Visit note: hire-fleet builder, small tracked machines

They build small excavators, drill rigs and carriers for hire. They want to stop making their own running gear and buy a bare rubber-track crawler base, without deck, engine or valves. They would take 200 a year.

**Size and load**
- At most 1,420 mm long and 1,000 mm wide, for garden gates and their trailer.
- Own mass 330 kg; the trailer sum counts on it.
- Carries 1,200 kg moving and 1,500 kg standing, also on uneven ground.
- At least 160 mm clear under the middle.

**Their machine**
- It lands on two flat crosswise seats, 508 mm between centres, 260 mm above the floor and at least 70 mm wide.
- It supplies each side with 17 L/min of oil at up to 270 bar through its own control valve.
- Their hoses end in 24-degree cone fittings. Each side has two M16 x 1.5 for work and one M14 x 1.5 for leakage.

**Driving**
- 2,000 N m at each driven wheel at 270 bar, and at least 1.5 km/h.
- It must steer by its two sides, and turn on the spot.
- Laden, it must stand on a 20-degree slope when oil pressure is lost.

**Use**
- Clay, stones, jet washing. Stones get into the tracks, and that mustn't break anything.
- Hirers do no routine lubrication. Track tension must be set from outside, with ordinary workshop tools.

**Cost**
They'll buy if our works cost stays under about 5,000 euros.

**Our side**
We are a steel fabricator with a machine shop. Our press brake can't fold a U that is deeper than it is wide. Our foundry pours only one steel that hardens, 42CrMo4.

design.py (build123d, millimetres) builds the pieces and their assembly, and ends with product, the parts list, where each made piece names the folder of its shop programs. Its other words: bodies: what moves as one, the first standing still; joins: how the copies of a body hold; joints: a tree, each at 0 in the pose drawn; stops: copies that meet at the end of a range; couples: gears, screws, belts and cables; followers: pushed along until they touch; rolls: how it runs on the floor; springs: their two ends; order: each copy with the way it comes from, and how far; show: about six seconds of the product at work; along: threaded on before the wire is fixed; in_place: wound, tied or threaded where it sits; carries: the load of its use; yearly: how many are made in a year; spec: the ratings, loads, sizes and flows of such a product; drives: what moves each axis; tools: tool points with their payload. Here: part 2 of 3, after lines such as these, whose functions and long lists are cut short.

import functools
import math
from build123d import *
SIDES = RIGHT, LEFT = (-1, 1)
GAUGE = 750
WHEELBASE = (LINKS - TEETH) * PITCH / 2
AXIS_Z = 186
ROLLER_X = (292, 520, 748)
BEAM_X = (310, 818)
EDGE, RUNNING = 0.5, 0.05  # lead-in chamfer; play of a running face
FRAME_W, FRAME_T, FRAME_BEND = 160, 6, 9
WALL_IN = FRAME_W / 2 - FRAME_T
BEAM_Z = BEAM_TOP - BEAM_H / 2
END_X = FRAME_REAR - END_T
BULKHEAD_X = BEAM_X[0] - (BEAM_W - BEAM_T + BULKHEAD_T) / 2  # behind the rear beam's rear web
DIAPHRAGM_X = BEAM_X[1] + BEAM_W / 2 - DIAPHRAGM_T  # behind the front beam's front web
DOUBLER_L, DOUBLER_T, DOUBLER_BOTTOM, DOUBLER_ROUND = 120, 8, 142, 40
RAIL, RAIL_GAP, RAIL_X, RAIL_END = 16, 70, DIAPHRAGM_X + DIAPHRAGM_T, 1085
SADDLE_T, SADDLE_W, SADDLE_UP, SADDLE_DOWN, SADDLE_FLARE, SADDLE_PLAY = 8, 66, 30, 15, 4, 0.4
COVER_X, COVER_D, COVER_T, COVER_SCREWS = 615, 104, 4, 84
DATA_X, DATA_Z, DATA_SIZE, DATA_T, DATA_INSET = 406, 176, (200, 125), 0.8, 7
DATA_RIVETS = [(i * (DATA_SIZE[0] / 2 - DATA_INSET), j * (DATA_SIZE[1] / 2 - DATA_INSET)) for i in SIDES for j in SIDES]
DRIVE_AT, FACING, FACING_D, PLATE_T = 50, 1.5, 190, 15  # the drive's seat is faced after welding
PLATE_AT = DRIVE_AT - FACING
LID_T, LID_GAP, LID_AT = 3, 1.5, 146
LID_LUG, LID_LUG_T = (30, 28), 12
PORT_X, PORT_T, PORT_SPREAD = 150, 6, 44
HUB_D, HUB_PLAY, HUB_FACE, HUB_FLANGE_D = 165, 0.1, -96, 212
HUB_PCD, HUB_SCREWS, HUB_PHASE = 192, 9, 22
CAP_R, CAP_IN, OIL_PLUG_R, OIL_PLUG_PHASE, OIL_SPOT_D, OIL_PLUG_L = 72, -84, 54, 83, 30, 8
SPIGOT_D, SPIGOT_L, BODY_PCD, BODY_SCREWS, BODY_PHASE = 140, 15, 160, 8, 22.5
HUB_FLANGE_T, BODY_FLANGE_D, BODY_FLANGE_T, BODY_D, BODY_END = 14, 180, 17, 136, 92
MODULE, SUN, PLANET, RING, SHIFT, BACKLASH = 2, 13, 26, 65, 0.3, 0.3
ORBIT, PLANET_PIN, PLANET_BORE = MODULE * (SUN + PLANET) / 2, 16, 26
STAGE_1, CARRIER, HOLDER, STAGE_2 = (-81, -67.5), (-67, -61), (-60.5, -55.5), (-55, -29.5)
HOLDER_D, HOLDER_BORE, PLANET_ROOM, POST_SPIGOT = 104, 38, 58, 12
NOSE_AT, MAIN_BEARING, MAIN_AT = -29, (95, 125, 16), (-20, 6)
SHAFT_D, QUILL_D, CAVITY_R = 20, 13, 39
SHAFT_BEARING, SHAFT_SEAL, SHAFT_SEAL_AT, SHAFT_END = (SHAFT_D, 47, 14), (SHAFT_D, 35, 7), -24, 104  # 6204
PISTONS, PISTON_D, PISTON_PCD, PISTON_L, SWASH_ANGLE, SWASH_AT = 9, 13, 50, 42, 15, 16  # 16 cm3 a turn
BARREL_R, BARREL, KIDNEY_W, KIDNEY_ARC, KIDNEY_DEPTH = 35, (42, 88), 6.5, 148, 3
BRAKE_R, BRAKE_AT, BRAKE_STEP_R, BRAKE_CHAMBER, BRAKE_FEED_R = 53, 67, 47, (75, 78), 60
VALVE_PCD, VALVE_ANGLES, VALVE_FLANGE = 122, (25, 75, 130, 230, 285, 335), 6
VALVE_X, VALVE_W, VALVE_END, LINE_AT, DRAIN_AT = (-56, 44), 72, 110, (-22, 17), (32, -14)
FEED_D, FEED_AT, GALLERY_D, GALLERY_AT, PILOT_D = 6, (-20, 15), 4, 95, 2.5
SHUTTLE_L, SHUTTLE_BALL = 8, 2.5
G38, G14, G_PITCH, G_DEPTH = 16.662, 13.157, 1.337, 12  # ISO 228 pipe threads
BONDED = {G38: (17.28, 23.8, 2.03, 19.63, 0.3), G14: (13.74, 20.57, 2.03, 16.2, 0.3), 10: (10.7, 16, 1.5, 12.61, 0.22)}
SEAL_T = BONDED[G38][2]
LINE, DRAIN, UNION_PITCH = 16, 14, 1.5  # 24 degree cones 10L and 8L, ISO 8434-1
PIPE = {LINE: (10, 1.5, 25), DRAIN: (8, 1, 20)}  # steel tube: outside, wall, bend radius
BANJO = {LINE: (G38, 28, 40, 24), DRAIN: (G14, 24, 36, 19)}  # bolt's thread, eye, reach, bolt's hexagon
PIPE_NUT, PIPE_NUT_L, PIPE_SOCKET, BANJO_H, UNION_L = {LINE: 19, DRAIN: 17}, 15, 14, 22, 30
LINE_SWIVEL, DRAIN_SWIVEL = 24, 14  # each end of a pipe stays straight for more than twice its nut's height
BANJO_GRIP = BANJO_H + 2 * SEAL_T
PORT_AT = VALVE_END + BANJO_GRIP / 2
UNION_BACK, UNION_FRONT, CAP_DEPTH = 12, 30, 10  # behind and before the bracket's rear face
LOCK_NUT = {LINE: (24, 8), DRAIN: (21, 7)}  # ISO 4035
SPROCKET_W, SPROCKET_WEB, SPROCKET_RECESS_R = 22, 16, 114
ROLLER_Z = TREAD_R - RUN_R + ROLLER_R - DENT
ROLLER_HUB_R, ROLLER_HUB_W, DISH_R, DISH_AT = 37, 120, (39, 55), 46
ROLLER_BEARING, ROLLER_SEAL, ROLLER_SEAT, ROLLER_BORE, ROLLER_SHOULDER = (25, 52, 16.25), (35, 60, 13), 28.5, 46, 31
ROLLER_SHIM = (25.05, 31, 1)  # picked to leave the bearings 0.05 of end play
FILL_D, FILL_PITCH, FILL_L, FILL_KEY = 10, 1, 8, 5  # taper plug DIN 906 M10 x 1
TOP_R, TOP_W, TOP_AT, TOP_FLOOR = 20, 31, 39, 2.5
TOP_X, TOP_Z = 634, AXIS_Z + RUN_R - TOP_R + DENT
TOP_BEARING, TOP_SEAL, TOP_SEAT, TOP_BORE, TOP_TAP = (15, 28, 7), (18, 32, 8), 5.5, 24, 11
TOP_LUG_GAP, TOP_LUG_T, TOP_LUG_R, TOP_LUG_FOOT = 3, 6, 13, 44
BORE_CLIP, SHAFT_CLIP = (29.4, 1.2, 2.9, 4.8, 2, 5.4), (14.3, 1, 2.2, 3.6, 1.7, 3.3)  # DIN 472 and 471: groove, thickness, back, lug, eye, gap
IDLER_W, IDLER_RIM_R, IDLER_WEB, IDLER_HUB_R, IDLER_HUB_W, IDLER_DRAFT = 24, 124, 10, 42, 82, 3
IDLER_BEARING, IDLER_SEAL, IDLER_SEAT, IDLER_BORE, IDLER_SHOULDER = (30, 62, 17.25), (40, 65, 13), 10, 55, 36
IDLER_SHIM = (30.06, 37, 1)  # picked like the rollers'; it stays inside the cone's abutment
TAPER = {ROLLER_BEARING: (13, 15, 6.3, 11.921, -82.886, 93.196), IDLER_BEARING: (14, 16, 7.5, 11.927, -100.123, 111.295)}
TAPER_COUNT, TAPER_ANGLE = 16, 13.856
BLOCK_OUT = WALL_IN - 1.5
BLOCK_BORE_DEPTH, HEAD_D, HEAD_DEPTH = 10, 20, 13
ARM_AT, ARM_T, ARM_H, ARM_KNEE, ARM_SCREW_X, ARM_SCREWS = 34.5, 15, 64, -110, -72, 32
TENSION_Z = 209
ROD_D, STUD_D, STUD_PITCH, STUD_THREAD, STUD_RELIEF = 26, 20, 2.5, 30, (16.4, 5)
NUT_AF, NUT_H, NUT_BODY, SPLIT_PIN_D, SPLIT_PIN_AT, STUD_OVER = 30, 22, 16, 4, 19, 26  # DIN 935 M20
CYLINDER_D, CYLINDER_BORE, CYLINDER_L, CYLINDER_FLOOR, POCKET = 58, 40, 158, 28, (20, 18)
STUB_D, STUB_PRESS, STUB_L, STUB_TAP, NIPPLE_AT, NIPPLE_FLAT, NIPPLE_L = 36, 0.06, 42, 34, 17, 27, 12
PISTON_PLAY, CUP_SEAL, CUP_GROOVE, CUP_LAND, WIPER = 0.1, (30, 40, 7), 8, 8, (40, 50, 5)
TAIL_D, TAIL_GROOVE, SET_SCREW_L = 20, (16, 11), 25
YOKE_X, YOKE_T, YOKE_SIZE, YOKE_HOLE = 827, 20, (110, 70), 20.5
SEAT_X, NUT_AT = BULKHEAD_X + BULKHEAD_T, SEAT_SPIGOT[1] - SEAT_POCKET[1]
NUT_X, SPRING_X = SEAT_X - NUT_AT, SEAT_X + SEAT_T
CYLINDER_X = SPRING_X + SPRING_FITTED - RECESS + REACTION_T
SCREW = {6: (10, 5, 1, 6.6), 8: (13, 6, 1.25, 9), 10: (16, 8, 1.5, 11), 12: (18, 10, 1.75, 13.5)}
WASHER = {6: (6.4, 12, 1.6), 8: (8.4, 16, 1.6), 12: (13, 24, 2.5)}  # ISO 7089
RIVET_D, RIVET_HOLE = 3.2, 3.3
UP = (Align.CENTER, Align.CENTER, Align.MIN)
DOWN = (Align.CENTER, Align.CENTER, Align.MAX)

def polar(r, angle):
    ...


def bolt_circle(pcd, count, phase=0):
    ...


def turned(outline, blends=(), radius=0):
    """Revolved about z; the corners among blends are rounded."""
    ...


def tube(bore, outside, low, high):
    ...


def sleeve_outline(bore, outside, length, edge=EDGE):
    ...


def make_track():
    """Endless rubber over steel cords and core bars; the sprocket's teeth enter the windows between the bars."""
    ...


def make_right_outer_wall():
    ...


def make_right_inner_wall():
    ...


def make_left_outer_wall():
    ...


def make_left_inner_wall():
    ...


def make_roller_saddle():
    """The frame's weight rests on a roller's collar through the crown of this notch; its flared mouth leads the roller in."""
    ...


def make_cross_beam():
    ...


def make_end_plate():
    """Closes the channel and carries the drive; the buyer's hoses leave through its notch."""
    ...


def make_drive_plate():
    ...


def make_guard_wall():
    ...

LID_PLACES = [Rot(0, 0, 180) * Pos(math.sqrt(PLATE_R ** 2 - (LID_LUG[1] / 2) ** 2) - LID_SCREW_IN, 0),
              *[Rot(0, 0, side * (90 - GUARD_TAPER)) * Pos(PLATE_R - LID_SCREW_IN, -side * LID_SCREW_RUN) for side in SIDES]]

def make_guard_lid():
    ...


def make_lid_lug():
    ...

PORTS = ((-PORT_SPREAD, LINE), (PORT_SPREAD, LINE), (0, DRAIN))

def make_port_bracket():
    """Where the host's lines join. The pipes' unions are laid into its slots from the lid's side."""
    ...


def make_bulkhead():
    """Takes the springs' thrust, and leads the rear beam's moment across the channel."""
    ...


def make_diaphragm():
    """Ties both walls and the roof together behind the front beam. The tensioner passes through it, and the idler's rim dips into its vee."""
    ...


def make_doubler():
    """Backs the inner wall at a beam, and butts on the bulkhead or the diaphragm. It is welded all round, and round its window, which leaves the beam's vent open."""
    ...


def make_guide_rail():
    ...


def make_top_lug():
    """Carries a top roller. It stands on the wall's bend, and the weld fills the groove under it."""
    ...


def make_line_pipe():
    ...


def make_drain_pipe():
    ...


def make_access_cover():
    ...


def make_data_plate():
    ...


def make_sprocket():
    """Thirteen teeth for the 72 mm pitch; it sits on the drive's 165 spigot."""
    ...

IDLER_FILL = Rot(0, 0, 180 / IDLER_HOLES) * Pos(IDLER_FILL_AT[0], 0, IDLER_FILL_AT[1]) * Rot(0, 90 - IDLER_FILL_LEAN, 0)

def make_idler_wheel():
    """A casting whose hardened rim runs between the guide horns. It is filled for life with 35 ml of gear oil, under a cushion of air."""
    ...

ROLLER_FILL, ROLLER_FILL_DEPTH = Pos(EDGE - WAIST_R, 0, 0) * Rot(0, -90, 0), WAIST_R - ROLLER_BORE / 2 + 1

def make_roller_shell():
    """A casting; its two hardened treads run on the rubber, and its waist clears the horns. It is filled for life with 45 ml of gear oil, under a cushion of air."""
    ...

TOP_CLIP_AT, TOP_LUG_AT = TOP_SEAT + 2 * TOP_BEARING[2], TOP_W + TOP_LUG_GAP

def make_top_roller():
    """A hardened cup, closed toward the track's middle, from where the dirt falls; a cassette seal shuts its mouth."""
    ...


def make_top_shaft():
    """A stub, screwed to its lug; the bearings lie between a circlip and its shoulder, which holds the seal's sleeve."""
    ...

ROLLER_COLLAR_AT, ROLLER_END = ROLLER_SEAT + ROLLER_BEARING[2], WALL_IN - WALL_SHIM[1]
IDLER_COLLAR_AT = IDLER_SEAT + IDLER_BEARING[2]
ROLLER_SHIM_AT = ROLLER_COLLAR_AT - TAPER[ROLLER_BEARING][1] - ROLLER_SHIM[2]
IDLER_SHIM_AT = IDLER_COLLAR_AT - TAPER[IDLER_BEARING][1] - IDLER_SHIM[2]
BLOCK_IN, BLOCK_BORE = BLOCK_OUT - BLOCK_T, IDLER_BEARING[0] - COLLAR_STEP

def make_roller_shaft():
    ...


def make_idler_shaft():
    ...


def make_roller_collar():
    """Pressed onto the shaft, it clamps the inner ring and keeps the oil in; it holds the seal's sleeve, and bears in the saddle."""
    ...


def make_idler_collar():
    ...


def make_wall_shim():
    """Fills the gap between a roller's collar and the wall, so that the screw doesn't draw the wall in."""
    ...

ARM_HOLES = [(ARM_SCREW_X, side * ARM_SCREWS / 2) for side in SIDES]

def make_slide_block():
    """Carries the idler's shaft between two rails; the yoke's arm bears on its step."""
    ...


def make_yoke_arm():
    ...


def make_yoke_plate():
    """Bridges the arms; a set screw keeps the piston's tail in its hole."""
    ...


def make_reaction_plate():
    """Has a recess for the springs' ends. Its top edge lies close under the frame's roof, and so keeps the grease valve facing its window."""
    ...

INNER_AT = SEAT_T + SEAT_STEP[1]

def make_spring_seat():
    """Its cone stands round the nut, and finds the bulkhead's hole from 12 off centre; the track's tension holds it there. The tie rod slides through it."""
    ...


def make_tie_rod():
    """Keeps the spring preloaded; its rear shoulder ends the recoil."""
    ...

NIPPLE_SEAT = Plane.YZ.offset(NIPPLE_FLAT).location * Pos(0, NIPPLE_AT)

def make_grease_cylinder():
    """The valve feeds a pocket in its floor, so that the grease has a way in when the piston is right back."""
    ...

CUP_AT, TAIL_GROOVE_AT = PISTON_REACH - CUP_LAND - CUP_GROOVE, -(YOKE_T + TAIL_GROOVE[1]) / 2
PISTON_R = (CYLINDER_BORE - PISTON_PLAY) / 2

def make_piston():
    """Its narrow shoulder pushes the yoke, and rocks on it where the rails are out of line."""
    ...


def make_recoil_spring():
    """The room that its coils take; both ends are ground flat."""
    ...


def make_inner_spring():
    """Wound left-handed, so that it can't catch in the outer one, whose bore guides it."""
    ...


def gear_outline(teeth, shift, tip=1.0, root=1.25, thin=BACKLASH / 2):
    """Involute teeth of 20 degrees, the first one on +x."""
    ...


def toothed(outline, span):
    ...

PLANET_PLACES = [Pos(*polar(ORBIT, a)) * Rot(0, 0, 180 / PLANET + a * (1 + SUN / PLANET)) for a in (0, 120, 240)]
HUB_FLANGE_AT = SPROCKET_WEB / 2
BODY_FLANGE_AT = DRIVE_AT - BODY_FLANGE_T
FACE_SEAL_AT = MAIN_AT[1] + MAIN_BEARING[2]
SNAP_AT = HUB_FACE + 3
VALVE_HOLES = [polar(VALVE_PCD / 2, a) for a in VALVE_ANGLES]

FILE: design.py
def pins_and_spigots(low, high):
    """The second stage's pins, and between them the spigots of the posts."""
    with BuildPart() as pins:
        for d, phase in ((PLANET_PIN, 0), (POST_SPIGOT, 60)):
            with PolarLocations(ORBIT, 3, phase), Locations((0, 0, low)):
                Cylinder(d / 2, high - low, align=UP)
    return pins.part.solids()


def make_drive_hub():
    """The ring gear, which turns and carries the sprocket."""
    r, seat, skirt, top = (HUB_D - HUB_PLAY) / 2, MAIN_BEARING[1] / 2, BODY_FLANGE_AT - 1, HUB_FLANGE_AT + HUB_FLANGE_T
    clear, teeth = CAP_R - 4, (STAGE_1[0] - EDGE, NOSE_AT)
    with BuildPart() as hub:
        add(turned([(CAP_R, HUB_FACE), (r, HUB_FACE), (r, HUB_FLANGE_AT), (HUB_FLANGE_D / 2, HUB_FLANGE_AT), (HUB_FLANGE_D / 2, top), (r, top), (r, skirt), (CAP_R, skirt),
                    (CAP_R, FACE_SEAL_AT), (seat, FACE_SEAL_AT), (seat, MAIN_AT[1]), (seat - 4, MAIN_AT[1]), (seat - 4, MAIN_AT[0] + MAIN_BEARING[2]), (seat, MAIN_AT[0] + MAIN_BEARING[2]),
                    (seat, MAIN_AT[0]), (clear, MAIN_AT[0]), (clear, teeth[1]), (seat - 4, teeth[1]), (seat - 4, teeth[0]), (clear, teeth[0]), (clear, CAP_IN), (CAP_R, CAP_IN)]))
        fillet(hub.edges().filter_by(GeomType.CIRCLE).group_by(Axis.Z)[0].sort_by(SortBy.RADIUS)[-1], 3)
        with Locations((0, 0, SNAP_AT)):
            Cylinder(CAP_R + 2, 2, align=UP, mode=Mode.SUBTRACT)
        add(Rot(0, 0, 180 / RING) * toothed(gear_outline(RING, -SHIFT, tip=1.25, root=0.8, thin=-BACKLASH / 2), teeth), mode=Mode.SUBTRACT)
        with Locations(*bolt_circle(HUB_PCD, HUB_SCREWS, HUB_PHASE)):
            Hole(10 / 2)
    return hub.part


OIL_PLUGS = [Pos(x, y, HUB_FACE + EDGE + 3) * Rot(180, 0, 0) for x, y in bolt_circle(2 * OIL_PLUG_R, 2, OIL_PLUG_PHASE)]


def make_drive_cover():
    with BuildPart() as cover:
        add(turned([(0, HUB_FACE + EDGE), (CAP_R - 2, HUB_FACE + EDGE), (CAP_R - 2, SNAP_AT + 2), (CAP_R, SNAP_AT + 2), (CAP_R, CAP_IN), (0, CAP_IN)]))
        with Locations(*OIL_PLUGS):
            Cylinder(OIL_SPOT_D / 2, 3, align=UP, mode=Mode.SUBTRACT)
            Hole(G38 / 2)
    return cover.part


def make_snap_ring():
    return tube(2 * CAP_R - 3, 2 * CAP_R + 4, SNAP_AT, SNAP_AT + 2)


def make_oil_plug():
    return plug(G38, OIL_SPOT_D - 3, 8, OIL_PLUG_L)


def oil_way(d, *points):
    """Drillings that meet; their outer ends are plugged."""
    with BuildPart() as way:  # without the plugs
        for a, b in zip(map(Vector, points), map(Vector, points[1:])):
            with Locations(Plane((a + b) / 2, z_dir=b - a)):
                Cylinder(d / 2, (b - a).length + d / 2)
    return way.part


def make_drive_body():
    """The fixed spindle: it houses motor and brake, and bears the second stage's pins and the three posts of their holder."""
    r, spigot = MAIN_BEARING[0] / 2, (SPIGOT_D - HUB_PLAY) / 2
    seat, floor, seal = SHAFT_BEARING[1] / 2, -SHAFT_BEARING[2], SHAFT_SEAL[1] / 2
    with BuildPart() as body:
        add(tube(HOLDER_BORE, 2 * r - 1, HOLDER[1], NOSE_AT))
        with PolarLocations(ORBIT, 3):
            Hole(PLANET_ROOM / 2)
        add(turned([(SHAFT_D / 2 + RUNNING, NOSE_AT), (r, NOSE_AT), (r, FACE_SEAL_AT), (r + 6, FACE_SEAL_AT), (r + 6, BODY_FLANGE_AT), (BODY_FLANGE_D / 2, BODY_FLANGE_AT), (BODY_FLANGE_D / 2, DRIVE_AT),
                    (spigot, DRIVE_AT), (spigot, DRIVE_AT + SPIGOT_L), (BODY_D / 2, DRIVE_AT + SPIGOT_L + 4), (BODY_D / 2, BODY_END), (BRAKE_R, BODY_END), (BRAKE_R, BRAKE_CHAMBER[0]),
                    (BRAKE_STEP_R, BRAKE_CHAMBER[0]), (BRAKE_STEP_R, BRAKE_AT), (CAVITY_R, BRAKE_AT),
                    (CAVITY_R, 0), (seat, 0), (seat, floor), (seal, floor), (seal, SHAFT_SEAL_AT), (SHAFT_D / 2 + RUNNING, SHAFT_SEAL_AT)]))
        add(pins_and_spigots(HOLDER[0], NOSE_AT))
        chamber = sum(BRAKE_CHAMBER) / 2
        add(oil_way(PILOT_D, (-BRAKE_FEED_R, 0, BODY_END), (-BRAKE_FEED_R, 0, chamber), (-BRAKE_STEP_R, 0, chamber)), mode=Mode.SUBTRACT)
        with Locations((0, 0, BODY_END)), Locations(*VALVE_HOLES):
            Cylinder(8 / 2, G_DEPTH + 2, align=DOWN, mode=Mode.SUBTRACT)
        with Locations(*bolt_circle(BODY_PCD, BODY_SCREWS, BODY_PHASE)):
            Hole(10 / 2)
    return body.part


def make_main_inner():
    return ring_inner(MAIN_BEARING)


def make_main_outer():
    return ring_outer(MAIN_BEARING)


def make_bearing_spacer():
    """Ground to the length that gives the hub's bearings their preload, so the ring nut can be drawn tight."""
    return tube(MAIN_BEARING[0] + 2 * RUNNING, MAIN_BEARING[0] + 9, MAIN_AT[0] + MAIN_BEARING[2], MAIN_AT[1])


def make_ring_nut():
    with BuildPart() as nut:
        add(tube(MAIN_BEARING[0], MAIN_BEARING[0] + 16, NOSE_AT + 1, MAIN_AT[0]))
        with PolarLocations(MAIN_BEARING[0] / 2 + 8, 4), Locations((0, 0, MAIN_AT[0])):
            Box(6, 10, 20, mode=Mode.SUBTRACT)
    return nut.part


def make_face_seal():
    """Two lapped metal rings with their rubber springs."""
    low, high = FACE_SEAL_AT, BODY_FLANGE_AT - RUNNING
    middle, r = (low + high) / 2, MAIN_BEARING[1] / 2
    return turned([(r, low), (CAP_R, low), (CAP_R, middle - 2), (r + 4, middle), (CAP_R - 1, middle + 2), (CAP_R - 1, high), (r, high), (r - 4, middle)])


def make_first_planet():
    return planet(STAGE_1)


def make_second_planet():
    return planet(STAGE_2)


def planet(span):
    with BuildPart() as gear:
        add(toothed(gear_outline(PLANET, -SHIFT), span))
        with Locations((0, 0, span[0])):
            Cylinder(PLANET_BORE / 2, span[1] - span[0], align=UP, mode=Mode.SUBTRACT)
    return gear.part


def make_first_needles():
    return tube(PLANET_PIN + 2 * RUNNING, PLANET_BORE, *STAGE_1)  # needles and inner ring as one


def make_second_needles():
    return tube(PLANET_PIN + 2 * RUNNING, PLANET_BORE, *STAGE_2)


def make_planet_holder():
    """Stands on the body's posts and holds the free ends of its pins."""
    with BuildPart() as holder:  # without its screws
        add(tube(HOLDER_BORE, HOLDER_D, *HOLDER))
        add(pins_and_spigots(*HOLDER), mode=Mode.SUBTRACT)
    return holder.part


def make_planet_carrier():
    """Bears the first stage's planets, and is the second stage's sun."""
    with BuildPart() as carrier:
        add(tube(QUILL_D, 2 * ORBIT + PLANET_PIN + 4, *CARRIER))
        add(toothed(gear_outline(SUN, SHIFT, tip=0.9), (CARRIER[1], STAGE_2[1])))
        with PolarLocations(ORBIT, 3):
            with Locations((0, 0, CARRIER[0])):
                Cylinder(PLANET_PIN / 2, CARRIER[0] - STAGE_1[0] + EDGE, align=DOWN)
            with Locations((0, 0, STAGE_1[0] - EDGE)):
                Cylinder(PLANET_PIN / 2 + 2, 2, align=DOWN)
        Hole(QUILL_D / 2 + RUNNING)
    return carrier.part


def make_motor_rotor():
    """Shaft, first sun, cylinder barrel and brake disc."""
    with BuildPart() as rotor:
        add(turned([(0, STAGE_1[1]), (QUILL_D / 2, STAGE_1[1]), (QUILL_D / 2, NOSE_AT), (SHAFT_D / 2, NOSE_AT), (SHAFT_D / 2, BARREL[0]), (BARREL_R, BARREL[0]),
                    (BARREL_R, BRAKE_AT + 0.1), (BRAKE_STEP_R - 1, BRAKE_AT + 0.1), (BRAKE_STEP_R - 1, BRAKE_AT + 3), (BARREL_R, BRAKE_AT + 3), (BARREL_R, BARREL[1]),
                    (SHAFT_D / 2, BARREL[1]), (SHAFT_D / 2, SHAFT_END), (0, SHAFT_END)]))
        add(toothed(gear_outline(SUN, SHIFT, tip=0.9), STAGE_1))
        with PolarLocations(PISTON_PCD / 2, PISTONS, -90), Locations((0, 0, BARREL[0])):
            Cylinder(PISTON_D / 2 + 0.03, BARREL[1] - BARREL[0] - 5, align=UP, mode=Mode.SUBTRACT)
            Cylinder(KIDNEY_W / 2, BARREL[1] - BARREL[0], align=UP, mode=Mode.SUBTRACT)
    return rotor.part


HALF_STROKE = PISTON_PCD / 2 * math.tan(math.radians(SWASH_ANGLE))
PISTON_PLACES = [Pos(x, y, SWASH_AT + x * math.tan(math.radians(SWASH_ANGLE)) + PISTON_D / 2 / math.cos(math.radians(SWASH_ANGLE))) for x, y in bolt_circle(PISTON_PCD, PISTONS, -90)]


def make_motor_piston():
    with BuildPart() as piston:
        Sphere(PISTON_D / 2, arc_size2=0, align=None)
        Cylinder(PISTON_D / 2, PISTON_L, align=UP)
    return piston.part


def make_swash_plate():
    """It rises along x, so the dead centres lie on the bridges between the two kidneys."""
    with BuildPart() as plate:
        add(tube(SHAFT_D + 10, 2 * CAVITY_R, 0, BARREL[0]))
        split(bisect_by=Plane((0, 0, SWASH_AT), z_dir=(-math.tan(math.radians(SWASH_ANGLE)), 0, 1)), keep=Keep.BOTTOM)
    return plate.part


def make_shaft_inner():
    return ring_inner(SHAFT_BEARING)


def make_shaft_outer():
    return ring_outer(SHAFT_BEARING)


def make_motor_seal():
    return lip_seal(SHAFT_SEAL)


def make_brake_piston():
    """Its springs press it onto the disc until working pressure under its step lifts it."""
    with BuildPart() as piston:
        add(tube(2 * CAVITY_R, 2 * BRAKE_STEP_R, BRAKE_AT + 3.1, BRAKE_CHAMBER[1]))
        add(tube(2 * CAVITY_R, 2 * BRAKE_R, BRAKE_CHAMBER[1], BODY_END - 6))
        with PolarLocations((CAVITY_R + BRAKE_R) / 2, 8), Locations((0, 0, BODY_END - 6)):
            Cylinder(5, 6, align=UP)
            Cylinder(3, 6, align=UP, mode=Mode.SUBTRACT)
    return piston.part


# Ports on the valve block's face, under the lid; x of each place points along its pipe
MOTOR_PORTS = [Pos(LINE_AT[0], side * LINE_AT[1], VALVE_END) * Rot(0, 0, side * LINE_SWIVEL) for side in SIDES]
DRAIN_PORT = Pos(*DRAIN_AT, VALVE_END) * Rot(0, 0, DRAIN_SWIVEL)
CASE_WAY = polar(CAVITY_R - 1, math.degrees(math.atan2(DRAIN_AT[1], DRAIN_AT[0])))


def make_valve_block():
    """Closes the motor. Each line feeds one kidney of its valve plate, and a shuttle between them feeds the brake."""
    with BuildPart() as block:  # without the counterbalance spool that sits between ports and kidneys
        add(turned([(0, BARREL[1] + RUNNING), (BARREL_R, BARREL[1] + RUNNING), (BARREL_R, BODY_END), (BODY_D / 2, BODY_END), (BODY_D / 2, BODY_END + VALVE_FLANGE), (0, BODY_END + VALVE_FLANGE)]))
        with Locations(*VALVE_HOLES):
            Hole(SCREW[8][3] / 2)
        with BuildSketch(Plane.XY.offset(BODY_END)), Locations((VALVE_X[0], 0)):
            RectangleRounded(VALVE_X[1] - VALVE_X[0], VALVE_W, 6, align=(Align.MIN, Align.CENTER))
        extrude(amount=VALVE_END - BODY_END)
        with Locations((0, 0, SHAFT_END + EDGE)):
            Cylinder(SHAFT_D / 2 + RUNNING, BODY_END, align=DOWN, mode=Mode.SUBTRACT)
        with BuildSketch(Plane.XY.offset(BARREL[1])):
            for side in SIDES:
                SlotArc(Edge.make_three_point_arc(*[polar(PISTON_PCD / 2, side * 90 + k * KIDNEY_ARC / 2) for k in (-1, 0, 1)]), KIDNEY_W)
        extrude(amount=KIDNEY_DEPTH, dir=(0, 0, 1), mode=Mode.SUBTRACT)
        for size, places in ((G38, MOTOR_PORTS), (G14, [DRAIN_PORT])):
            with Locations(*places):
                Cylinder(size / 2, G_DEPTH + 2, align=DOWN, mode=Mode.SUBTRACT)
        feeds = [(FEED_AT[0], side * FEED_AT[1], GALLERY_AT) for side in SIDES]
        with Locations(*feeds):
            Cylinder(FEED_D / 2, 2 * (GALLERY_AT - BARREL[1]), mode=Mode.SUBTRACT)
        add(oil_way(GALLERY_D, *feeds), mode=Mode.SUBTRACT)
        add(oil_way(PILOT_D, (FEED_AT[0], 0, GALLERY_AT), (-BRAKE_FEED_R, 0, GALLERY_AT), (-BRAKE_FEED_R, 0, BODY_END)), mode=Mode.SUBTRACT)
        add(oil_way(GALLERY_D, (*CASE_WAY, VALVE_END - G_DEPTH), (*CASE_WAY, BODY_END)), mode=Mode.SUBTRACT)
    return block.part


def make_brake_shuttle():
    """A valve insert: the line under pressure blows its ball onto the far seat, and so opens the way to the brake."""
    with BuildPart() as shuttle:  # the ball is drawn on one seat, as one with the sleeve
        Cylinder(GALLERY_D / 2, SHUTTLE_L)
        Cylinder(SHUTTLE_BALL / 4, SHUTTLE_L, mode=Mode.SUBTRACT)
        Cylinder(SHUTTLE_BALL / 2 + 0.2, 2 * SHUTTLE_BALL, mode=Mode.SUBTRACT)
        Cylinder(SHUTTLE_BALL / 4, GALLERY_D, rotation=(0, 90, 0), align=DOWN, mode=Mode.SUBTRACT)
        with Locations((0, 0, 0.6 * SHUTTLE_BALL)):
            Sphere(SHUTTLE_BALL / 2)
    return shuttle.part


# ---------------------------------------------------------------- standard parts

def hexagon(flats, low, high):
    with BuildPart() as prism:
        with BuildSketch(Plane.XY.offset(low)):
            RegularPolygon(flats / 2, 6, major_radius=False)
        extrude(amount=high - low)
    return prism.part


def cap_screw(d, length):
    head, key = SCREW[d][:2]
    with BuildPart() as screw:
        add(turned([(0, -length), (d / 2 - 0.6, -length), (d / 2, 0.6 - length), (d / 2, 0), (head / 2, 0), (head / 2, 0.9 * d), (head / 2 - 0.09 * d, d), (0, d)]))
        add(hexagon(key, 0.45 * d, d), mode=Mode.SUBTRACT)
    return screw.part


def make_screw_m6():
    return cap_screw(6, 12)


def make_screw_m8():
    return cap_screw(8, 16)


def make_screw_m10():
    return cap_screw(10, 30)


def make_screw_m12():
    return cap_screw(12, 25)


def make_long_screw_m12():
    return cap_screw(12, 30)


def make_set_screw():
    with BuildPart() as screw:
        add(turned([(0, -SET_SCREW_L), (3.5, -SET_SCREW_L), (5, 1.5 - SET_SCREW_L), (5, -1), (4, 0), (0, 0)]))
        add(hexagon(5, -6, 0), mode=Mode.SUBTRACT)
    return screw.part


def washer(bore, outside, thickness):
    return tube(bore, outside, 0, thickness)


def make_washer_m6():
    return washer(*WASHER[6])


def make_washer_m8():
    return washer(*WASHER[8])


def make_washer_m12():
    return washer(*WASHER[12])


def make_roller_shim():
    return washer(*ROLLER_SHIM)


def make_idler_shim():
    return washer(*IDLER_SHIM)


def ring_inner(size):
    bore, outside, width = size
    return tube(bore, bore + 0.32 * (outside - bore), 0, width)


def ring_outer(size):
    """With its balls and shields."""
    bore, outside, width = size
    shield, ring = bore / 2 + 0.16 * (outside - bore) + 0.05, outside / 2 - 0.16 * (outside - bore)
    return turned([(shield, 0.3), (ring, 0.3), (ring, 0), (outside / 2, 0), (outside / 2, width), (ring, width), (ring, width - 0.3), (shield, width - 0.3)])


def make_top_inner():
    return ring_inner(TOP_BEARING)


def make_top_outer():
    return ring_outer(TOP_BEARING)


def make_bore_circlip():
    groove_d, thickness, back, lug, eye, gap = BORE_CLIP
    r = groove_d / 2
    with BuildPart() as ring:
        with BuildSketch():
            Circle(r)
            with Locations((0, -0.2 * back)):
                Circle(r - 0.8 * back, mode=Mode.SUBTRACT)
            eyes = [(side * (gap / 2 + eye), -math.sqrt((r - lug + eye) ** 2 - (gap / 2 + eye) ** 2)) for side in SIDES]
            with Locations(*eyes):
                Circle(eye)
                Circle(eye / 2, mode=Mode.SUBTRACT)
            Rectangle(gap + 0.2, groove_d, align=(Align.CENTER, Align.MAX), mode=Mode.SUBTRACT)
        extrude(amount=thickness)
    return ring.part


def make_shaft_circlip():
    groove_d, thickness, back, lug, eye, gap = SHAFT_CLIP
    r = groove_d / 2
    with BuildPart() as ring:
        with BuildSketch():
            with Locations((0, 0.2 * back)):
                Circle(r + 0.8 * back)
            eyes = [(side * (gap / 2 + eye), -math.sqrt((r + lug - eye) ** 2 - (gap / 2 + eye) ** 2)) for side in SIDES]
            with Locations(*eyes):
                Circle(eye)
                Circle(eye / 2, mode=Mode.SUBTRACT)
            Circle(r, mode=Mode.SUBTRACT)
            Rectangle(gap + 0.2, groove_d, align=(Align.CENTER, Align.MAX), mode=Mode.SUBTRACT)
        extrude(amount=thickness)
    return ring.part


def taper_cup(size):
    width, _, _, _, apex, _ = TAPER[size]
    slope = math.tan(math.radians(TAPER_ANGLE))
    with BuildPart() as ring:
        Cylinder(size[1] / 2, width, align=UP)
        fillet(ring.edges().filter_by(GeomType.CIRCLE).sort_by(Axis.Z)[0], 1)
        Cone(0.04 - apex * slope, 0.04 + (width - apex) * slope, width, align=UP, mode=Mode.SUBTRACT)
    return ring.part


def taper_cone(size):
    """Inner ring, rollers and cage."""
    (bore, outside, back), (_, width, roller, lean, apex, slant) = size, TAPER[size]
    half = math.radians(TAPER_ANGLE - lean)
    slope, long = math.tan(math.radians(lean) - half), 0.68 * width
    low, high = back - 0.87 * width, back - 0.19 * width
    r_low, r_high = ((z - apex) * slope + 0.05 for z in (low, high))
    cage, flare, rib = (bore + outside) / 4 + 0.2 * roller, 0.41 * width * math.tan(math.radians(lean)), 0.12 * roller
    with BuildPart() as ring:
        with Locations((0, 0, (low + high) / 2)):
            Cone(cage - flare, cage + flare, 0.82 * width)
            Cone(cage - flare - rib, cage + flare - rib, 0.82 * width, mode=Mode.SUBTRACT)
        with Locations(*[Rot(0, 0, 360 * k / TAPER_COUNT) * Pos(0, 0, apex) * Rot(0, lean, 0) * Pos(0, 0, slant) for k in range(TAPER_COUNT)]):
            Cone((slant - long / 2) * math.tan(half), (slant + long / 2) * math.tan(half), long)
        add(turned([(bore / 2, back - width), (r_low + rib, back - width), (r_low + rib, low), (r_low, low), (r_high, high), (r_high + 3 * rib, high), (r_high + 3 * rib, back), (bore / 2, back)]))
    return ring.part


def make_roller_outer():
    return taper_cup(ROLLER_BEARING)


def make_roller_inner():
    return taper_cone(ROLLER_BEARING)


def make_idler_cup():
    return taper_cup(IDLER_BEARING)


def make_idler_cone():
    return taper_cone(IDLER_BEARING)


def lip_seal(size):
    """Rotary shaft seal, type AS; the air side lies on z = 0."""
    r, room, w = size[0] / 2, (size[1] - size[0]) / 2, size[2]
    ring = [(0.93, 0), (1, 0.1), (1, 0.9), (0.93, 1), (0.76, 1), (0.72, 0.95), (0.72, 0.28)]
    lips = [(0.3, 0.28), (0.25, 0.42), (0.4, 0.6), (0.36, 0.88), (0.3, 0.95), (0.23, 0.95), (0, 0.72), (0.205, 0.28), (0.21, 0.18), (0, 0.1), (0, 0.04), (0.22, 0)]
    return turned([*[(r + a * room, b * w) for a, b in ring], *[(r + a * w, b * w) for a, b in lips]])


def cassette_seal(size):
    """Three lips run on its own sleeve, behind a steel flinger and a labyrinth; the mud side lies on z = 0."""
    r, room, w = size[0] / 2, (size[1] - size[0]) / 2, size[2]
    case = [(0.95, 0), (1, 0.05), (1, 0.93), (0.92, 1), (0.3, 1), (0.3, 0.88), (0.22, 0.88), (0.22, 1), (0.04, 1), (0, 0.95), (0, 0.05), (0.04, 0)]
    labyrinth = [(0.78, 0), (0.78, 0.3), (0.84, 0.3), (0.84, 0)]
    return turned([(r + a * room, b * w) for a, b in (*case, *labyrinth)])  # case and sleeve as one


def make_roller_seal():
    return cassette_seal(ROLLER_SEAL)


def make_idler_seal():
    return cassette_seal(IDLER_SEAL)


def make_top_seal():
    return cassette_seal(TOP_SEAL)


def make_fill_plug():
    """Seals in its thread; its outer end lies on z = 0."""
    with BuildPart() as piece:  # without the thread's taper of 1 in 16
        add(turned([(0, -FILL_L), (FILL_D / 2 - EDGE, -FILL_L), (FILL_D / 2, EDGE - FILL_L), (FILL_D / 2, 0), (0, 0)]))
        add(hexagon(FILL_KEY, -FILL_L / 2, 0), mode=Mode.SUBTRACT)
    return piece.part


def make_piston_seal():
    """U-cup; its lips open toward the grease at +z, and are drawn as free."""
    r, w, h = CUP_SEAL[0] / 2, (CUP_SEAL[1] - CUP_SEAL[0]) / 2, CUP_SEAL[2]
    cup = [(0.5, 0.55), (0.3, 1), (0.05, 1), (-0.09, 0.82), (0.05, 0.4), (0.02, 0.06), (0.07, 0), (0.93, 0), (0.98, 0.06), (0.95, 0.4), (1.09, 0.82), (0.95, 1), (0.7, 1)]
    return turned([(r + a * w, b * h) for a, b in cup])


def make_wiper():
    """Its lip, at -z, is drawn as free."""
    r, outside, h = PISTON_R, WIPER[1] / 2, WIPER[2]
    return turned([(r - 1, -2), (r + 0.5, -2), (r + 2.5, 0), (outside, 0), (outside, h), (r + 1, h), (r + 1, 1)])


def make_grease_nipple():
    """A check valve with a DIN 71412 cone head; slackened by a turn, it lets the grease out again."""
    with BuildPart() as nipple:  # without its ball, spring and bleed groove
        add(turned([(0, -NIPPLE_L), (4.4, -NIPPLE_L), (5, 0.6 - NIPPLE_L), (5, 0), (3, 8), (2.45, 9.4), (2.45, 10.8), (3.25, 11.8), (3.25, 12.9), (1.6, 15.5), (0, 15.5)]))
        add(hexagon(17, 0, 8))
        with Locations((0, 0, 8)):
            Cylinder(1.25, 8 + NIPPLE_L, align=DOWN, mode=Mode.SUBTRACT)
    return nipple.part


def make_castle_nut():
    with BuildPart() as nut:
        add(hexagon(NUT_AF, 0, NUT_BODY))
        Cylinder(NUT_AF / 2 - 1, NUT_H, align=UP)
        with Locations((0, 0, NUT_BODY)), PolarLocations(0, 3):
            Box(SPLIT_PIN_D + 0.5, 2 * NUT_AF, NUT_H, align=UP, mode=Mode.SUBTRACT)
        Hole(STUD_D / 2)
    return nut.part


def make_split_pin():
    """ISO 1234, 4 x 40; its legs are opened behind the nut."""
    d = 0.9 * SPLIT_PIN_D
    with BuildPart() as pin:
        Cylinder(d / 2, NUT_AF + 1, align=DOWN)
        with Locations((0, 0, 2.5)):
            Cylinder(3.55, 0.8 * SPLIT_PIN_D, rotation=(90, 0, 0))
            Cylinder(1.75, SPLIT_PIN_D, rotation=(90, 0, 0), mode=Mode.SUBTRACT)
        for side in SIDES:
            with Locations(Pos(0, 0, -NUT_AF) * Rot(0, side * 75, 0)):
                Box(d / 2, 0.8 * d, 10, align=DOWN)
    return pin.part


def make_blind_rivet():
    back = -FRAME_T - DATA_T
    return turned([(0, 0.4), (1, 0.4), (1, 1.3), (2.2, 1.05), (3.35, 0.45), (3.35, 0), (RIVET_D / 2, 0), (RIVET_D / 2, back), (2.3, back - 0.3), (2.3, back - 1.3), (1.7, back - RIVET_D), (0, back - RIVET_D)])


def plug(thread, collar, key, length):
    """Screw plug DIN 908."""
    with BuildPart() as piece:
        add(turned([(0, -length), (thread / 2 - 1, -length), (thread / 2, 1 - length), (thread / 2, 0), (collar / 2, 0), (collar / 2, 2.5), (collar / 2 - 0.5, 3), (0, 3)]))
        with BuildSketch(Plane.XY.offset(3)):
            RegularPolygon(key / 2, 6, major_radius=False)
        extrude(amount=-7, mode=Mode.SUBTRACT)
    return piece.part


def seal_ring(thread):
    _, outside, thickness, web, _ = BONDED[thread]
    return washer(web, outside, thickness)


def seal_lip(thread):
    """The rubber inside a bonded seal's ring, drawn as free."""
    bore, _, t, web, rise = BONDED[thread]
    r, w = bore / 2, web / 2 - 0.01
    low = [(r, 0.3 * t), (r + (w - r) / 4, -rise), (r + (w - r) / 2, -rise), (w, 0)]
    return turned([*low, *[(x, t - z) for x, z in reversed(low)]])


def make_banjo_seal_ring():
    return seal_ring(G38)


def make_banjo_seal_lip():
    return seal_lip(G38)


def make_drain_seal_ring():
    return seal_ring(G14)


def make_drain_seal_lip():
    return seal_lip(G14)


def make_nipple_seal_ring():
    return seal_ring(10)


def make_nipple_seal_lip():
    return seal_lip(10)


def pipe_socket(kind, length):
    """The end of a coupling with its cutting ring and nut, from z = 0 to the nut's face."""
    d, wall, _ = PIPE[kind]
    with BuildPart() as socket:  # ring and nut are drawn tightened, as one with the body
        Cylinder(kind / 2, length, align=UP)
        add(hexagon(PIPE_NUT[kind], length - PIPE_NUT_L, length))
        with Locations((0, 0, length)):
            CounterBoreHole(d / 2 - wall, d / 2, PIPE_SOCKET)
    return socket.part


def banjo(kind):
    """The eye, with its ring groove."""
    bolt, eye, reach, _ = BANJO[kind]
    d, wall, _ = PIPE[kind]
    socket = pipe_socket(kind, reach)
    with BuildPart() as end:
        Cylinder(eye / 2, BANJO_H, align=UP)
        with Locations(Plane.YZ * Pos(0, BANJO_H / 2)):
            Cylinder(d / 2 - wall, eye, align=UP, mode=Mode.SUBTRACT)
            add(socket)
        with Locations((0, 0, BANJO_H / 2)):
            Cylinder(bolt / 2 + 3, d, mode=Mode.SUBTRACT)
        Hole(bolt / 2 + 0.1)
    return end.part


def banjo_bolt(kind):
    size, eye, _, flats = BANJO[kind]
    bore = PIPE[kind][0] - 2
    with BuildPart() as bolt:
        Cylinder(size / 2, BANJO_GRIP + G_DEPTH, align=DOWN)
        add(hexagon(flats, 0, 7))
        with Locations((0, 0, bore / 2 - BANJO_GRIP / 2)):
            Cylinder(bore / 2, BANJO_GRIP + G_DEPTH, align=DOWN, mode=Mode.SUBTRACT)
        with Locations((0, 0, -BANJO_GRIP / 2)):
            Cylinder(bore / 2 - 1, eye, rotation=(0, 90, 0), mode=Mode.SUBTRACT)
    return bolt.part


def bulkhead_union(kind):
    """A male stud toward -z, then hexagon and pipe nut."""
    d, wall, _ = PIPE[kind]
    socket = pipe_socket(kind, UNION_L)
    with BuildPart() as union:  # the stud's bore is plain, without its cone
        add(socket)
        Cylinder(kind / 2, UNION_BACK + UNION_FRONT, align=DOWN)
        add(hexagon(22, 0, 8))
        Hole(d / 2 - wall)
    return union.part


def make_banjo_end():
    return banjo(LINE)


def make_drain_end():
    return banjo(DRAIN)


def make_banjo_bolt():
    return banjo_bolt(LINE)


def make_drain_bolt():
    return banjo_bolt(DRAIN)


def make_line_union():
    return bulkhead_union(LINE)


def make_drain_union():
    return bulkhead_union(DRAIN)


def lock_nut(thread):
    flats, height = LOCK_NUT[thread]
    with BuildPart() as nut:
        add(hexagon(flats, 0, height))
        add(turned(sleeve_outline(thread - 4, 1.16 * flats, height, 0.08 * flats)), mode=Mode.INTERSECT)
        Hole(thread / 2)
    return nut.part


def make_line_nut():
    return lock_nut(LINE)


def make_drain_nut():
    return lock_nut(DRAIN)


def dust_cap(thread):
    r = thread / 2
    return turned([(0, 0), (r, 0), (r, -CAP_DEPTH), (r + 2, -CAP_DEPTH), (r + 2, 1.5), (r + 1.5, 2), (0, 2)])


def make_line_cap():
    return dust_cap(LINE)


def make_drain_cap():
    return dust_cap(DRAIN)

# ---------------------------------------------------------------- places

def inboard(side, depth=0, x=0, z=AXIS_Z):
    """On one track, with z pointing inboard."""
    return Plane((x, side * (GAUGE / 2 - depth), z), (1, 0, 0), (0, -side, 0)).location


def outboard(side, depth, x, z):
    return inboard(side, -depth, x, z) * Rot(180, 0, 0)


def across(side, x, z):
    """In the middle of one track, upright, with z pointing to the right."""
    return Plane((x, side * GAUGE / 2, z), (1, 0, 0), (0, -1, 0)).location


def ends(side, x, z, out, turn=0):
    """Both ends of an axle, right then left, with z pointing out of it."""
    return [across(side, x, z) * Rot(half, 0, 0) * Pos(0, 0, out) * Rot(turn, 0, 0) for half in (0, 180)]


def ahead(side, x, y=0, z=TENSION_Z):
    """On the tensioner's line, upright, with z pointing forward."""
    return Plane((x, side * GAUGE / 2 + y, z), (0, 1, 0), (1, 0, 0)).location


def in_guard(side, x, depth):
    """With z pointing forward and x inboard."""
    return Plane((x, side * (GAUGE / 2 - depth), AXIS_Z), (0, -side, 0), (1, 0, 0)).location


def astern(side, x):
    """On the tensioner's line, upright, with z pointing back."""
    return ahead(side, x) * Rot(0, 180, 0)


def cylinder_place(side):
    return ahead(side, CYLINDER_X) * Rot(0, 0, 90 - 90 * side)


def port_place(side, y, along, way):
    """In a slot of the port bracket, so far before its rear face, with z pointing forward (1) or back (-1)."""
    return inboard(side) * Plane((PORT_X + along, y, PORT_AT), (0, 0, 1), (way, 0, 0)).location


ROLLERS = [(side, x) for side in SIDES for x in ROLLER_X]
TOP_PLACES = [place for side in SIDES for place in ends(side, TOP_X, TOP_Z, TOP_AT)]
TOP_BEARINGS = [place * Pos(0, 0, TOP_SEAT + k * TOP_BEARING[2]) for place in TOP_PLACES for k in (0, 1)]
BANJO_SEALS, DRAIN_SEALS = ([port * Pos(0, 0, z) for port in ports for z in (0, SEAL_T + BANJO_H)] for ports in (MOTOR_PORTS, [DRAIN_PORT]))
NUT_PLACES = ((0, -1), (PORT_T, 1))

if __name__ == "__main__":
    @functools.cache
    def piece(make):
        return make()

    assembly = Compound(children=[
        Pos(0, RIGHT * GAUGE / 2, 0) * piece(make_right_outer_wall),  # Right outer wall-1
        Pos(0, RIGHT * GAUGE / 2, 0) * piece(make_right_inner_wall),  # Right inner wall-1
        Pos(0, LEFT * GAUGE / 2, 0) * piece(make_left_outer_wall),  # Left outer wall-1
        Pos(0, LEFT * GAUGE / 2, 0) * piece(make_left_inner_wall),  # Left inner wall-1
        *[across(0, x, BEAM_Z) * piece(make_cross_beam) for x in BEAM_X],  # Cross beam
        *[in_guard(s, END_X, 0) * piece(make_end_plate) for s in SIDES],  # End plate
        *[inboard(s, PLATE_AT) * piece(make_drive_plate) for s in SIDES],  # Drive plate
        *[inboard(s, PLATE_AT) * piece(make_guard_wall) for s in SIDES],  # Guard wall
        *[inboard(s, LID_AT - LID_LUG_T) * p * piece(make_lid_lug) for s in SIDES for p in LID_PLACES],  # Lid lug
        *[inboard(s, LID_AT) * piece(make_guard_lid) for s in SIDES],  # Guard lid
        *[inboard(s, LID_AT + LID_T) * p * piece(make_washer_m8) for s in SIDES for p in LID_PLACES],  # Lid washer
        *[inboard(s, LID_AT + LID_T + WASHER[8][2]) * p * piece(make_screw_m8) for s in SIDES for p in LID_PLACES],  # Lid screw
        *[in_guard(s, PORT_X, PORT_AT) * piece(make_port_bracket) for s in SIDES],  # Port bracket
        *[ahead(s, BULKHEAD_X) * piece(make_bulkhead) for s in SIDES],  # Bulkhead
        *[ahead(s, DIAPHRAGM_X) * piece(make_diaphragm) for s in SIDES],  # Diaphragm
        *[across(s, x, BEAM_Z) * Pos(0, 0, s * (WALL_IN - DOUBLER_T / 2)) * Rot(0, turn, 0) * Pos(0, 0, -DOUBLER_T / 2) * piece(make_doubler) for s in SIDES for x, turn in ((SEAT_X, 0), (DIAPHRAGM_X, 180))],  # Doubler
        *[ahead(s, RAIL_X, i * (WALL_IN - RAIL / 2), AXIS_Z + j * (RAIL_GAP + RAIL) / 2) * piece(make_guide_rail) for s in SIDES for i in SIDES for j in SIDES],  # Guide rail
        *[across(s, x, ROLLER_Z) * Pos(0, 0, z) * piece(make_roller_saddle) for s in SIDES for z in (WALL_IN - SADDLE_T, -WALL_IN) for x in ROLLER_X],  # Roller saddle
        *[across(s, TOP_X, TOP_Z) * Pos(0, 0, z) * piece(make_top_lug) for s in SIDES for z in (TOP_AT + TOP_LUG_AT, -TOP_AT - TOP_LUG_AT - TOP_LUG_T)],  # Top lug
        *[outboard(s, FRAME_W / 2, COVER_X, TENSION_Z) * piece(make_access_cover) for s in SIDES],  # Access cover
        *[outboard(s, FRAME_W / 2 + COVER_T, COVER_X + i * COVER_SCREWS / 2, TENSION_Z) * piece(make_washer_m6) for s in SIDES for i in SIDES],  # Cover washer
        *[outboard(s, FRAME_W / 2 + COVER_T + WASHER[6][2], COVER_X + i * COVER_SCREWS / 2, TENSION_Z) * piece(make_screw_m6) for s in SIDES for i in SIDES],  # Cover screw
        outboard(RIGHT, FRAME_W / 2, DATA_X, DATA_Z) * piece(make_data_plate),  # Data plate-1
        *[outboard(RIGHT, FRAME_W / 2 + DATA_T, DATA_X + x, DATA_Z + z) * piece(make_blind_rivet) for x, z in DATA_RIVETS],  # Blind rivet
        *[Pos(0, s * GAUGE / 2, 0) * piece(make_track) for s in SIDES],  # Rubber track
        *[inboard(s) * piece(make_drive_body) for s in SIDES],  # Drive body
        *[inboard(s) * piece(make_valve_block) for s in SIDES],  # Valve block
        *[inboard(s, BODY_END + VALVE_FLANGE) * Pos(*p) * piece(make_screw_m8) for s in SIDES for p in VALVE_HOLES],  # Valve screw
        *[inboard(s) * piece(make_swash_plate) for s in SIDES],  # Swash plate
        *[inboard(s) * piece(make_brake_piston) for s in SIDES],  # Brake piston
        *[inboard(s, GALLERY_AT) * Pos(FEED_AT[0], 0) * Rot(90, 0, 0) * piece(make_brake_shuttle) for s in SIDES],  # Brake shuttle
        *[inboard(s) * piece(make_motor_rotor) for s in SIDES],  # Motor rotor
        *[inboard(s) * p * piece(make_motor_piston) for s in SIDES for p in PISTON_PLACES],  # Motor piston
        *[inboard(s, -SHAFT_BEARING[2]) * piece(make_shaft_inner) for s in SIDES],  # Motor bearing inner ring
        *[inboard(s, -SHAFT_BEARING[2]) * piece(make_shaft_outer) for s in SIDES],  # Motor bearing outer ring
        *[inboard(s, SHAFT_SEAL_AT) * piece(make_motor_seal) for s in SIDES],  # Motor seal
        *[inboard(s) * piece(make_planet_carrier) for s in SIDES],  # Planet carrier
        *[inboard(s) * p * piece(make_first_planet) for s in SIDES for p in PLANET_PLACES],  # First planet
        *[inboard(s) * p * piece(make_second_planet) for s in SIDES for p in PLANET_PLACES],  # Second planet
        *[inboard(s) * p * piece(make_first_needles) for s in SIDES for p in PLANET_PLACES],  # First planet bearing
        *[inboard(s) * p * piece(make_second_needles) for s in SIDES for p in PLANET_PLACES],  # Second planet bearing
        *[inboard(s) * piece(make_planet_holder) for s in SIDES],  # Planet holder
        *[inboard(s, at) * piece(make_main_inner) for s in SIDES for at in MAIN_AT],  # Hub bearing inner ring
        *[inboard(s, at) * piece(make_main_outer) for s in SIDES for at in MAIN_AT],  # Hub bearing outer ring
        *[inboard(s) * piece(make_bearing_spacer) for s in SIDES],  # Bearing spacer
        *[inboard(s) * piece(make_ring_nut) for s in SIDES],  # Ring nut
        *[inboard(s) * piece(make_face_seal) for s in SIDES],  # Face seal
        *[inboard(s) * piece(make_drive_hub) for s in SIDES],  # Drive hub
        *[inboard(s) * piece(make_drive_cover) for s in SIDES],  # Drive cover
        *[inboard(s) * piece(make_snap_ring) for s in SIDES],  # Snap ring
        *[inboard(s) * p * piece(make_oil_plug) for s in SIDES for p in OIL_PLUGS],  # Oil plug
        *[inboard(s, PLATE_AT + PLATE_T) * Pos(*p) * piece(make_screw_m10) for s in SIDES for p in bolt_circle(BODY_PCD, BODY_SCREWS, BODY_PHASE)],  # Drive screw
        *[inboard(s) * piece(make_sprocket) for s in SIDES],  # Sprocket
        *[inboard(s, -SPROCKET_WEB / 2) * Pos(*p) * Rot(180, 0, 0) * piece(make_screw_m10) for s in SIDES for p in bolt_circle(HUB_PCD, HUB_SCREWS, HUB_PHASE)],  # Sprocket screw
        *[inboard(s) * p * Pos(0, 0, SEAL_T) * piece(make_banjo_end) for s in SIDES for p in MOTOR_PORTS],  # Banjo end
        *[inboard(s) * p * Pos(0, 0, BANJO_GRIP) * piece(make_banjo_bolt) for s in SIDES for p in MOTOR_PORTS],  # Banjo bolt
        *[inboard(s) * p * piece(make_banjo_seal_ring) for s in SIDES for p in BANJO_SEALS],  # Banjo seal ring
        *[inboard(s) * p * piece(make_banjo_seal_lip) for s in SIDES for p in BANJO_SEALS],  # Banjo seal lip
        *[inboard(s) * DRAIN_PORT * Pos(0, 0, SEAL_T) * piece(make_drain_end) for s in SIDES],  # Drain end
        *[inboard(s) * DRAIN_PORT * Pos(0, 0, BANJO_GRIP) * piece(make_drain_bolt) for s in SIDES],  # Drain bolt
        *[inboard(s) * p * piece(make_drain_seal_ring) for s in SIDES for p in DRAIN_SEALS],  # Drain seal ring
        *[inboard(s) * p * piece(make_drain_seal_lip) for s in SIDES for p in DRAIN_SEALS],  # Drain seal lip
        *[inboard(s, PORT_AT) * Rot(turn, 0, 0) * piece(make_line_pipe) for s in SIDES for turn in (180, 0)],  # Line pipe
        *[inboard(s, PORT_AT) * piece(make_drain_pipe) for s in SIDES],  # Drain pipe
        *[port_place(s, y, -UNION_BACK, -1) * piece(make_line_union) for s in SIDES for y, _ in PORTS[:2]],  # Line union
        *[port_place(s, y, *p) * piece(make_line_nut) for s in SIDES for y, _ in PORTS[:2] for p in NUT_PLACES],  # Line nut
        *[port_place(s, y, UNION_FRONT, 1) * piece(make_line_cap) for s in SIDES for y, _ in PORTS[:2]],  # Line cap
        *[port_place(s, 0, -UNION_BACK, -1) * piece(make_drain_union) for s in SIDES],  # Drain union
        *[port_place(s, 0, *p) * piece(make_drain_nut) for s in SIDES for p in NUT_PLACES],  # Drain nut
        *[port_place(s, 0, UNION_FRONT, 1) * piece(make_drain_cap) for s in SIDES],  # Drain cap
        *[across(s, x, ROLLER_Z) * piece(make_roller_shell) for s, x in ROLLERS],  # Roller shell
        *[across(s, x, ROLLER_Z) * piece(make_roller_shaft) for s, x in ROLLERS],  # Roller shaft
        *[p * piece(make_roller_inner) for s, x in ROLLERS for p in ends(s, x, ROLLER_Z, ROLLER_SEAT)],  # Roller bearing inner ring
        *[p * piece(make_roller_outer) for s, x in ROLLERS for p in ends(s, x, ROLLER_Z, ROLLER_SEAT)],  # Roller bearing outer ring
        *[p * piece(make_roller_shim) for s, x in ROLLERS for p in ends(s, x, ROLLER_Z, ROLLER_SHIM_AT)],  # Roller shim
        *[p * piece(make_roller_seal) for s, x in ROLLERS for p in ends(s, x, ROLLER_Z, ROLLER_HUB_W / 2, 180)],  # Roller seal
        *[p * piece(make_roller_collar) for s, x in ROLLERS for p in ends(s, x, ROLLER_Z, ROLLER_COLLAR_AT)],  # Roller collar
        *[across(s, x, ROLLER_Z) * ROLLER_FILL * piece(make_fill_plug) for s, x in ROLLERS],  # Roller plug
        *[p * piece(make_wall_shim) for s, x in ROLLERS for p in ends(s, x, ROLLER_Z, ROLLER_END)],  # Wall shim
        *[p * piece(make_washer_m12) for s, x in ROLLERS for p in ends(s, x, ROLLER_Z, FRAME_W / 2)],  # Roller washer
        *[p * piece(make_long_screw_m12) for s, x in ROLLERS for p in ends(s, x, ROLLER_Z, FRAME_W / 2 + WASHER[12][2])],  # Roller screw
        *[p * piece(make_top_roller) for p in TOP_PLACES],  # Top roller
        *[p * piece(make_top_shaft) for p in TOP_PLACES],  # Top shaft
        *[p * piece(make_top_inner) for p in TOP_BEARINGS],  # Top bearing inner ring
        *[p * piece(make_top_outer) for p in TOP_BEARINGS],  # Top bearing outer ring
        *[p * Pos(0, 0, TOP_SEAT - SHAFT_CLIP[1]) * piece(make_shaft_circlip) for p in TOP_PLACES],  # Top shaft circlip
        *[p * Pos(0, 0, TOP_CLIP_AT) * piece(make_bore_circlip) for p in TOP_PLACES],  # Top bore circlip
        *[p * Pos(0, 0, TOP_W) * Rot(180, 0, 0) * piece(make_top_seal) for p in TOP_PLACES],  # Top seal
        *[p * Pos(0, 0, TOP_LUG_AT + TOP_LUG_T) * piece(make_washer_m8) for p in TOP_PLACES],  # Top washer
        *[p * Pos(0, 0, TOP_LUG_AT + TOP_LUG_T + WASHER[8][2]) * piece(make_screw_m8) for p in TOP_PLACES],  # Top screw
        *[across(s, WHEELBASE, AXIS_Z) * piece(make_idler_wheel) for s in SIDES],  # Idler wheel
        *[across(s, WHEELBASE, AXIS_Z) * piece(make_idler_shaft) for s in SIDES],  # Idler shaft
        *[p * piece(make_idler_shim) for s in SIDES for p in ends(s, WHEELBASE, AXIS_Z, IDLER_SHIM_AT)],  # Idler shim
        *[p * piece(make_idler_cup) for s in SIDES for p in ends(s, WHEELBASE, AXIS_Z, IDLER_SEAT)],  # Idler bearing cup
        *[p * piece(make_idler_cone) for s in SIDES for p in ends(s, WHEELBASE, AXIS_Z, IDLER_SEAT)],  # Idler bearing cone
        *[p * piece(make_idler_seal) for s in SIDES for p in ends(s, WHEELBASE, AXIS_Z, IDLER_HUB_W / 2, 180)],  # Idler seal
        *[p * piece(make_idler_collar) for s in SIDES for p in ends(s, WHEELBASE, AXIS_Z, IDLER_COLLAR_AT)],  # Idler collar
        *[across(s, WHEELBASE, AXIS_Z) * IDLER_FILL * piece(make_fill_plug) for s in SIDES],  # Idler plug
        *[p * piece(make_slide_block) for s in SIDES for p in ends(s, WHEELBASE, AXIS_Z, BLOCK_IN)],  # Slide block
        *[p * piece(make_screw_m12) for s in SIDES for p in ends(s, WHEELBASE, AXIS_Z, BLOCK_OUT - HEAD_DEPTH)],  # Idler screw
        *[p * Pos(*h) * piece(make_screw_m12) for s in SIDES for p in ends(s, WHEELBASE, AXIS_Z, BLOCK_OUT - HEAD_DEPTH) for h in ARM_HOLES],  # Yoke screw
        *[across(s, WHEELBASE, AXIS_Z) * Pos(0, 0, z) * piece(make_yoke_arm) for s in SIDES for z in (ARM_AT, -ARM_AT - ARM_T)],  # Yoke arm
        *[ahead(s, YOKE_X) * piece(make_yoke_plate) for s in SIDES],  # Yoke plate
        *[astern(s, YOKE_X) * piece(make_piston) for s in SIDES],  # Piston
        *[astern(s, YOKE_X - CUP_AT) * piece(make_piston_seal) for s in SIDES],  # Piston seal
        *[Pos(YOKE_X + YOKE_T / 2, s * GAUGE / 2, TENSION_Z + TAIL_GROOVE[0] / 2 + SET_SCREW_L) * piece(make_set_screw) for s in SIDES],  # Set screw
        *[cylinder_place(s) * piece(make_grease_cylinder) for s in SIDES],  # Grease cylinder
        *[cylinder_place(s) * NIPPLE_SEAT * Pos(0, 0, BONDED[10][2]) * piece(make_grease_nipple) for s in SIDES],  # Grease nipple
        *[cylinder_place(s) * NIPPLE_SEAT * piece(make_nipple_seal_ring) for s in SIDES],  # Nipple seal ring
        *[cylinder_place(s) * NIPPLE_SEAT * piece(make_nipple_seal_lip) for s in SIDES],  # Nipple seal lip
        *[astern(s, CYLINDER_X + CYLINDER_L) * piece(make_wiper) for s in SIDES],  # Wiper
        *[astern(s, CYLINDER_X) * piece(make_reaction_plate) for s in SIDES],  # Reaction plate
        *[ahead(s, NUT_X) * piece(make_tie_rod) for s in SIDES],  # Tie rod
        *[ahead(s, SPRING_X) * piece(make_recoil_spring) for s in SIDES],  # Recoil spring
        *[ahead(s, SEAT_X + INNER_AT) * piece(make_inner_spring) for s in SIDES],  # Inner spring
        *[ahead(s, SEAT_X) * piece(make_spring_seat) for s in SIDES],  # Spring seat
        *[astern(s, NUT_X) * piece(make_castle_nut) for s in SIDES],  # Castle nut
        *[Pos(NUT_X - SPLIT_PIN_AT, s * GAUGE / 2, TENSION_Z + NUT_AF / 2 - EDGE) * Rot(0, 0, 90) * piece(make_split_pin) for s in SIDES],  # Split pin
    ])


# ---------------------------------------------------------------- product

HAND = ("right", "left")
FRAME_PAINT, BEAM_PAINT, HUB_PAINT, BLACK_PAINT = "#4b5048 paint", "#9b9895 paint", "#b5341c paint", "#26282a paint"
FLAKE = "blackened steel"  # black zinc flake
S355, S235, C45 = "structural steel S355", "mild steel S235", "steel C45"
CRMO = "alloy steel 42CrMo4"  # the foundry's one grade that hardens; such wheels are as often of manganese steel
DRIVE = "hydraulic travel drive, piston motor 16 cm3 with brake and planetary gearbox 35:1, 2000 N m at 270 bar"
NUT_THREAD = ((0, 0, NOSE_AT), (0, 0, MAIN_AT[0]))


def made(name, material, finish, **more):
    return {name: {"folder": name.lower().replace(" ", "_"), "material": material, "finish": finish, **more}}


def bought(name, what, material, finish, grams, **more):
    return {name: {"bought": what, "material": material, "finish": finish, "grams": grams, **more}}


def thread(male, d, pitch, start, end):
    return {"male": male, "d": d, "pitch": pitch, "from": list(start), "to": list(end)}


def stud(d, length, pitch=G_PITCH, shank=0):
    return [thread(True, d, pitch, (0, 0, -length), (0, 0, -shank))]


def bonded_seal(name, size, grams):
    what = f"bonded seal {size}, nitrile, 400 bar"
    return {**bought(f"{name} seal ring", what, "zinc steel", "zinc steel", grams), **bought(f"{name} seal lip", what, "rubber", "black rubber", 0.07 * grams)}


def port(d, place, depth=G_DEPTH + 2):
    return thread(False, d, G_PITCH, place.position, (place * Pos(0, 0, -depth)).position)


def of(k, name, count=1):
    """The copies of a piece in the k-th set, with count of them in a set."""
    return [f"{name}-{k * count + n + 1}" for n in range(count)]


def one(k, name):
    return f"{name}-{k + 1}"


def put(copies, way, travel):
    return {"put": [copies] if isinstance(copies, str) else copies, "from": list(way), "travel": travel}
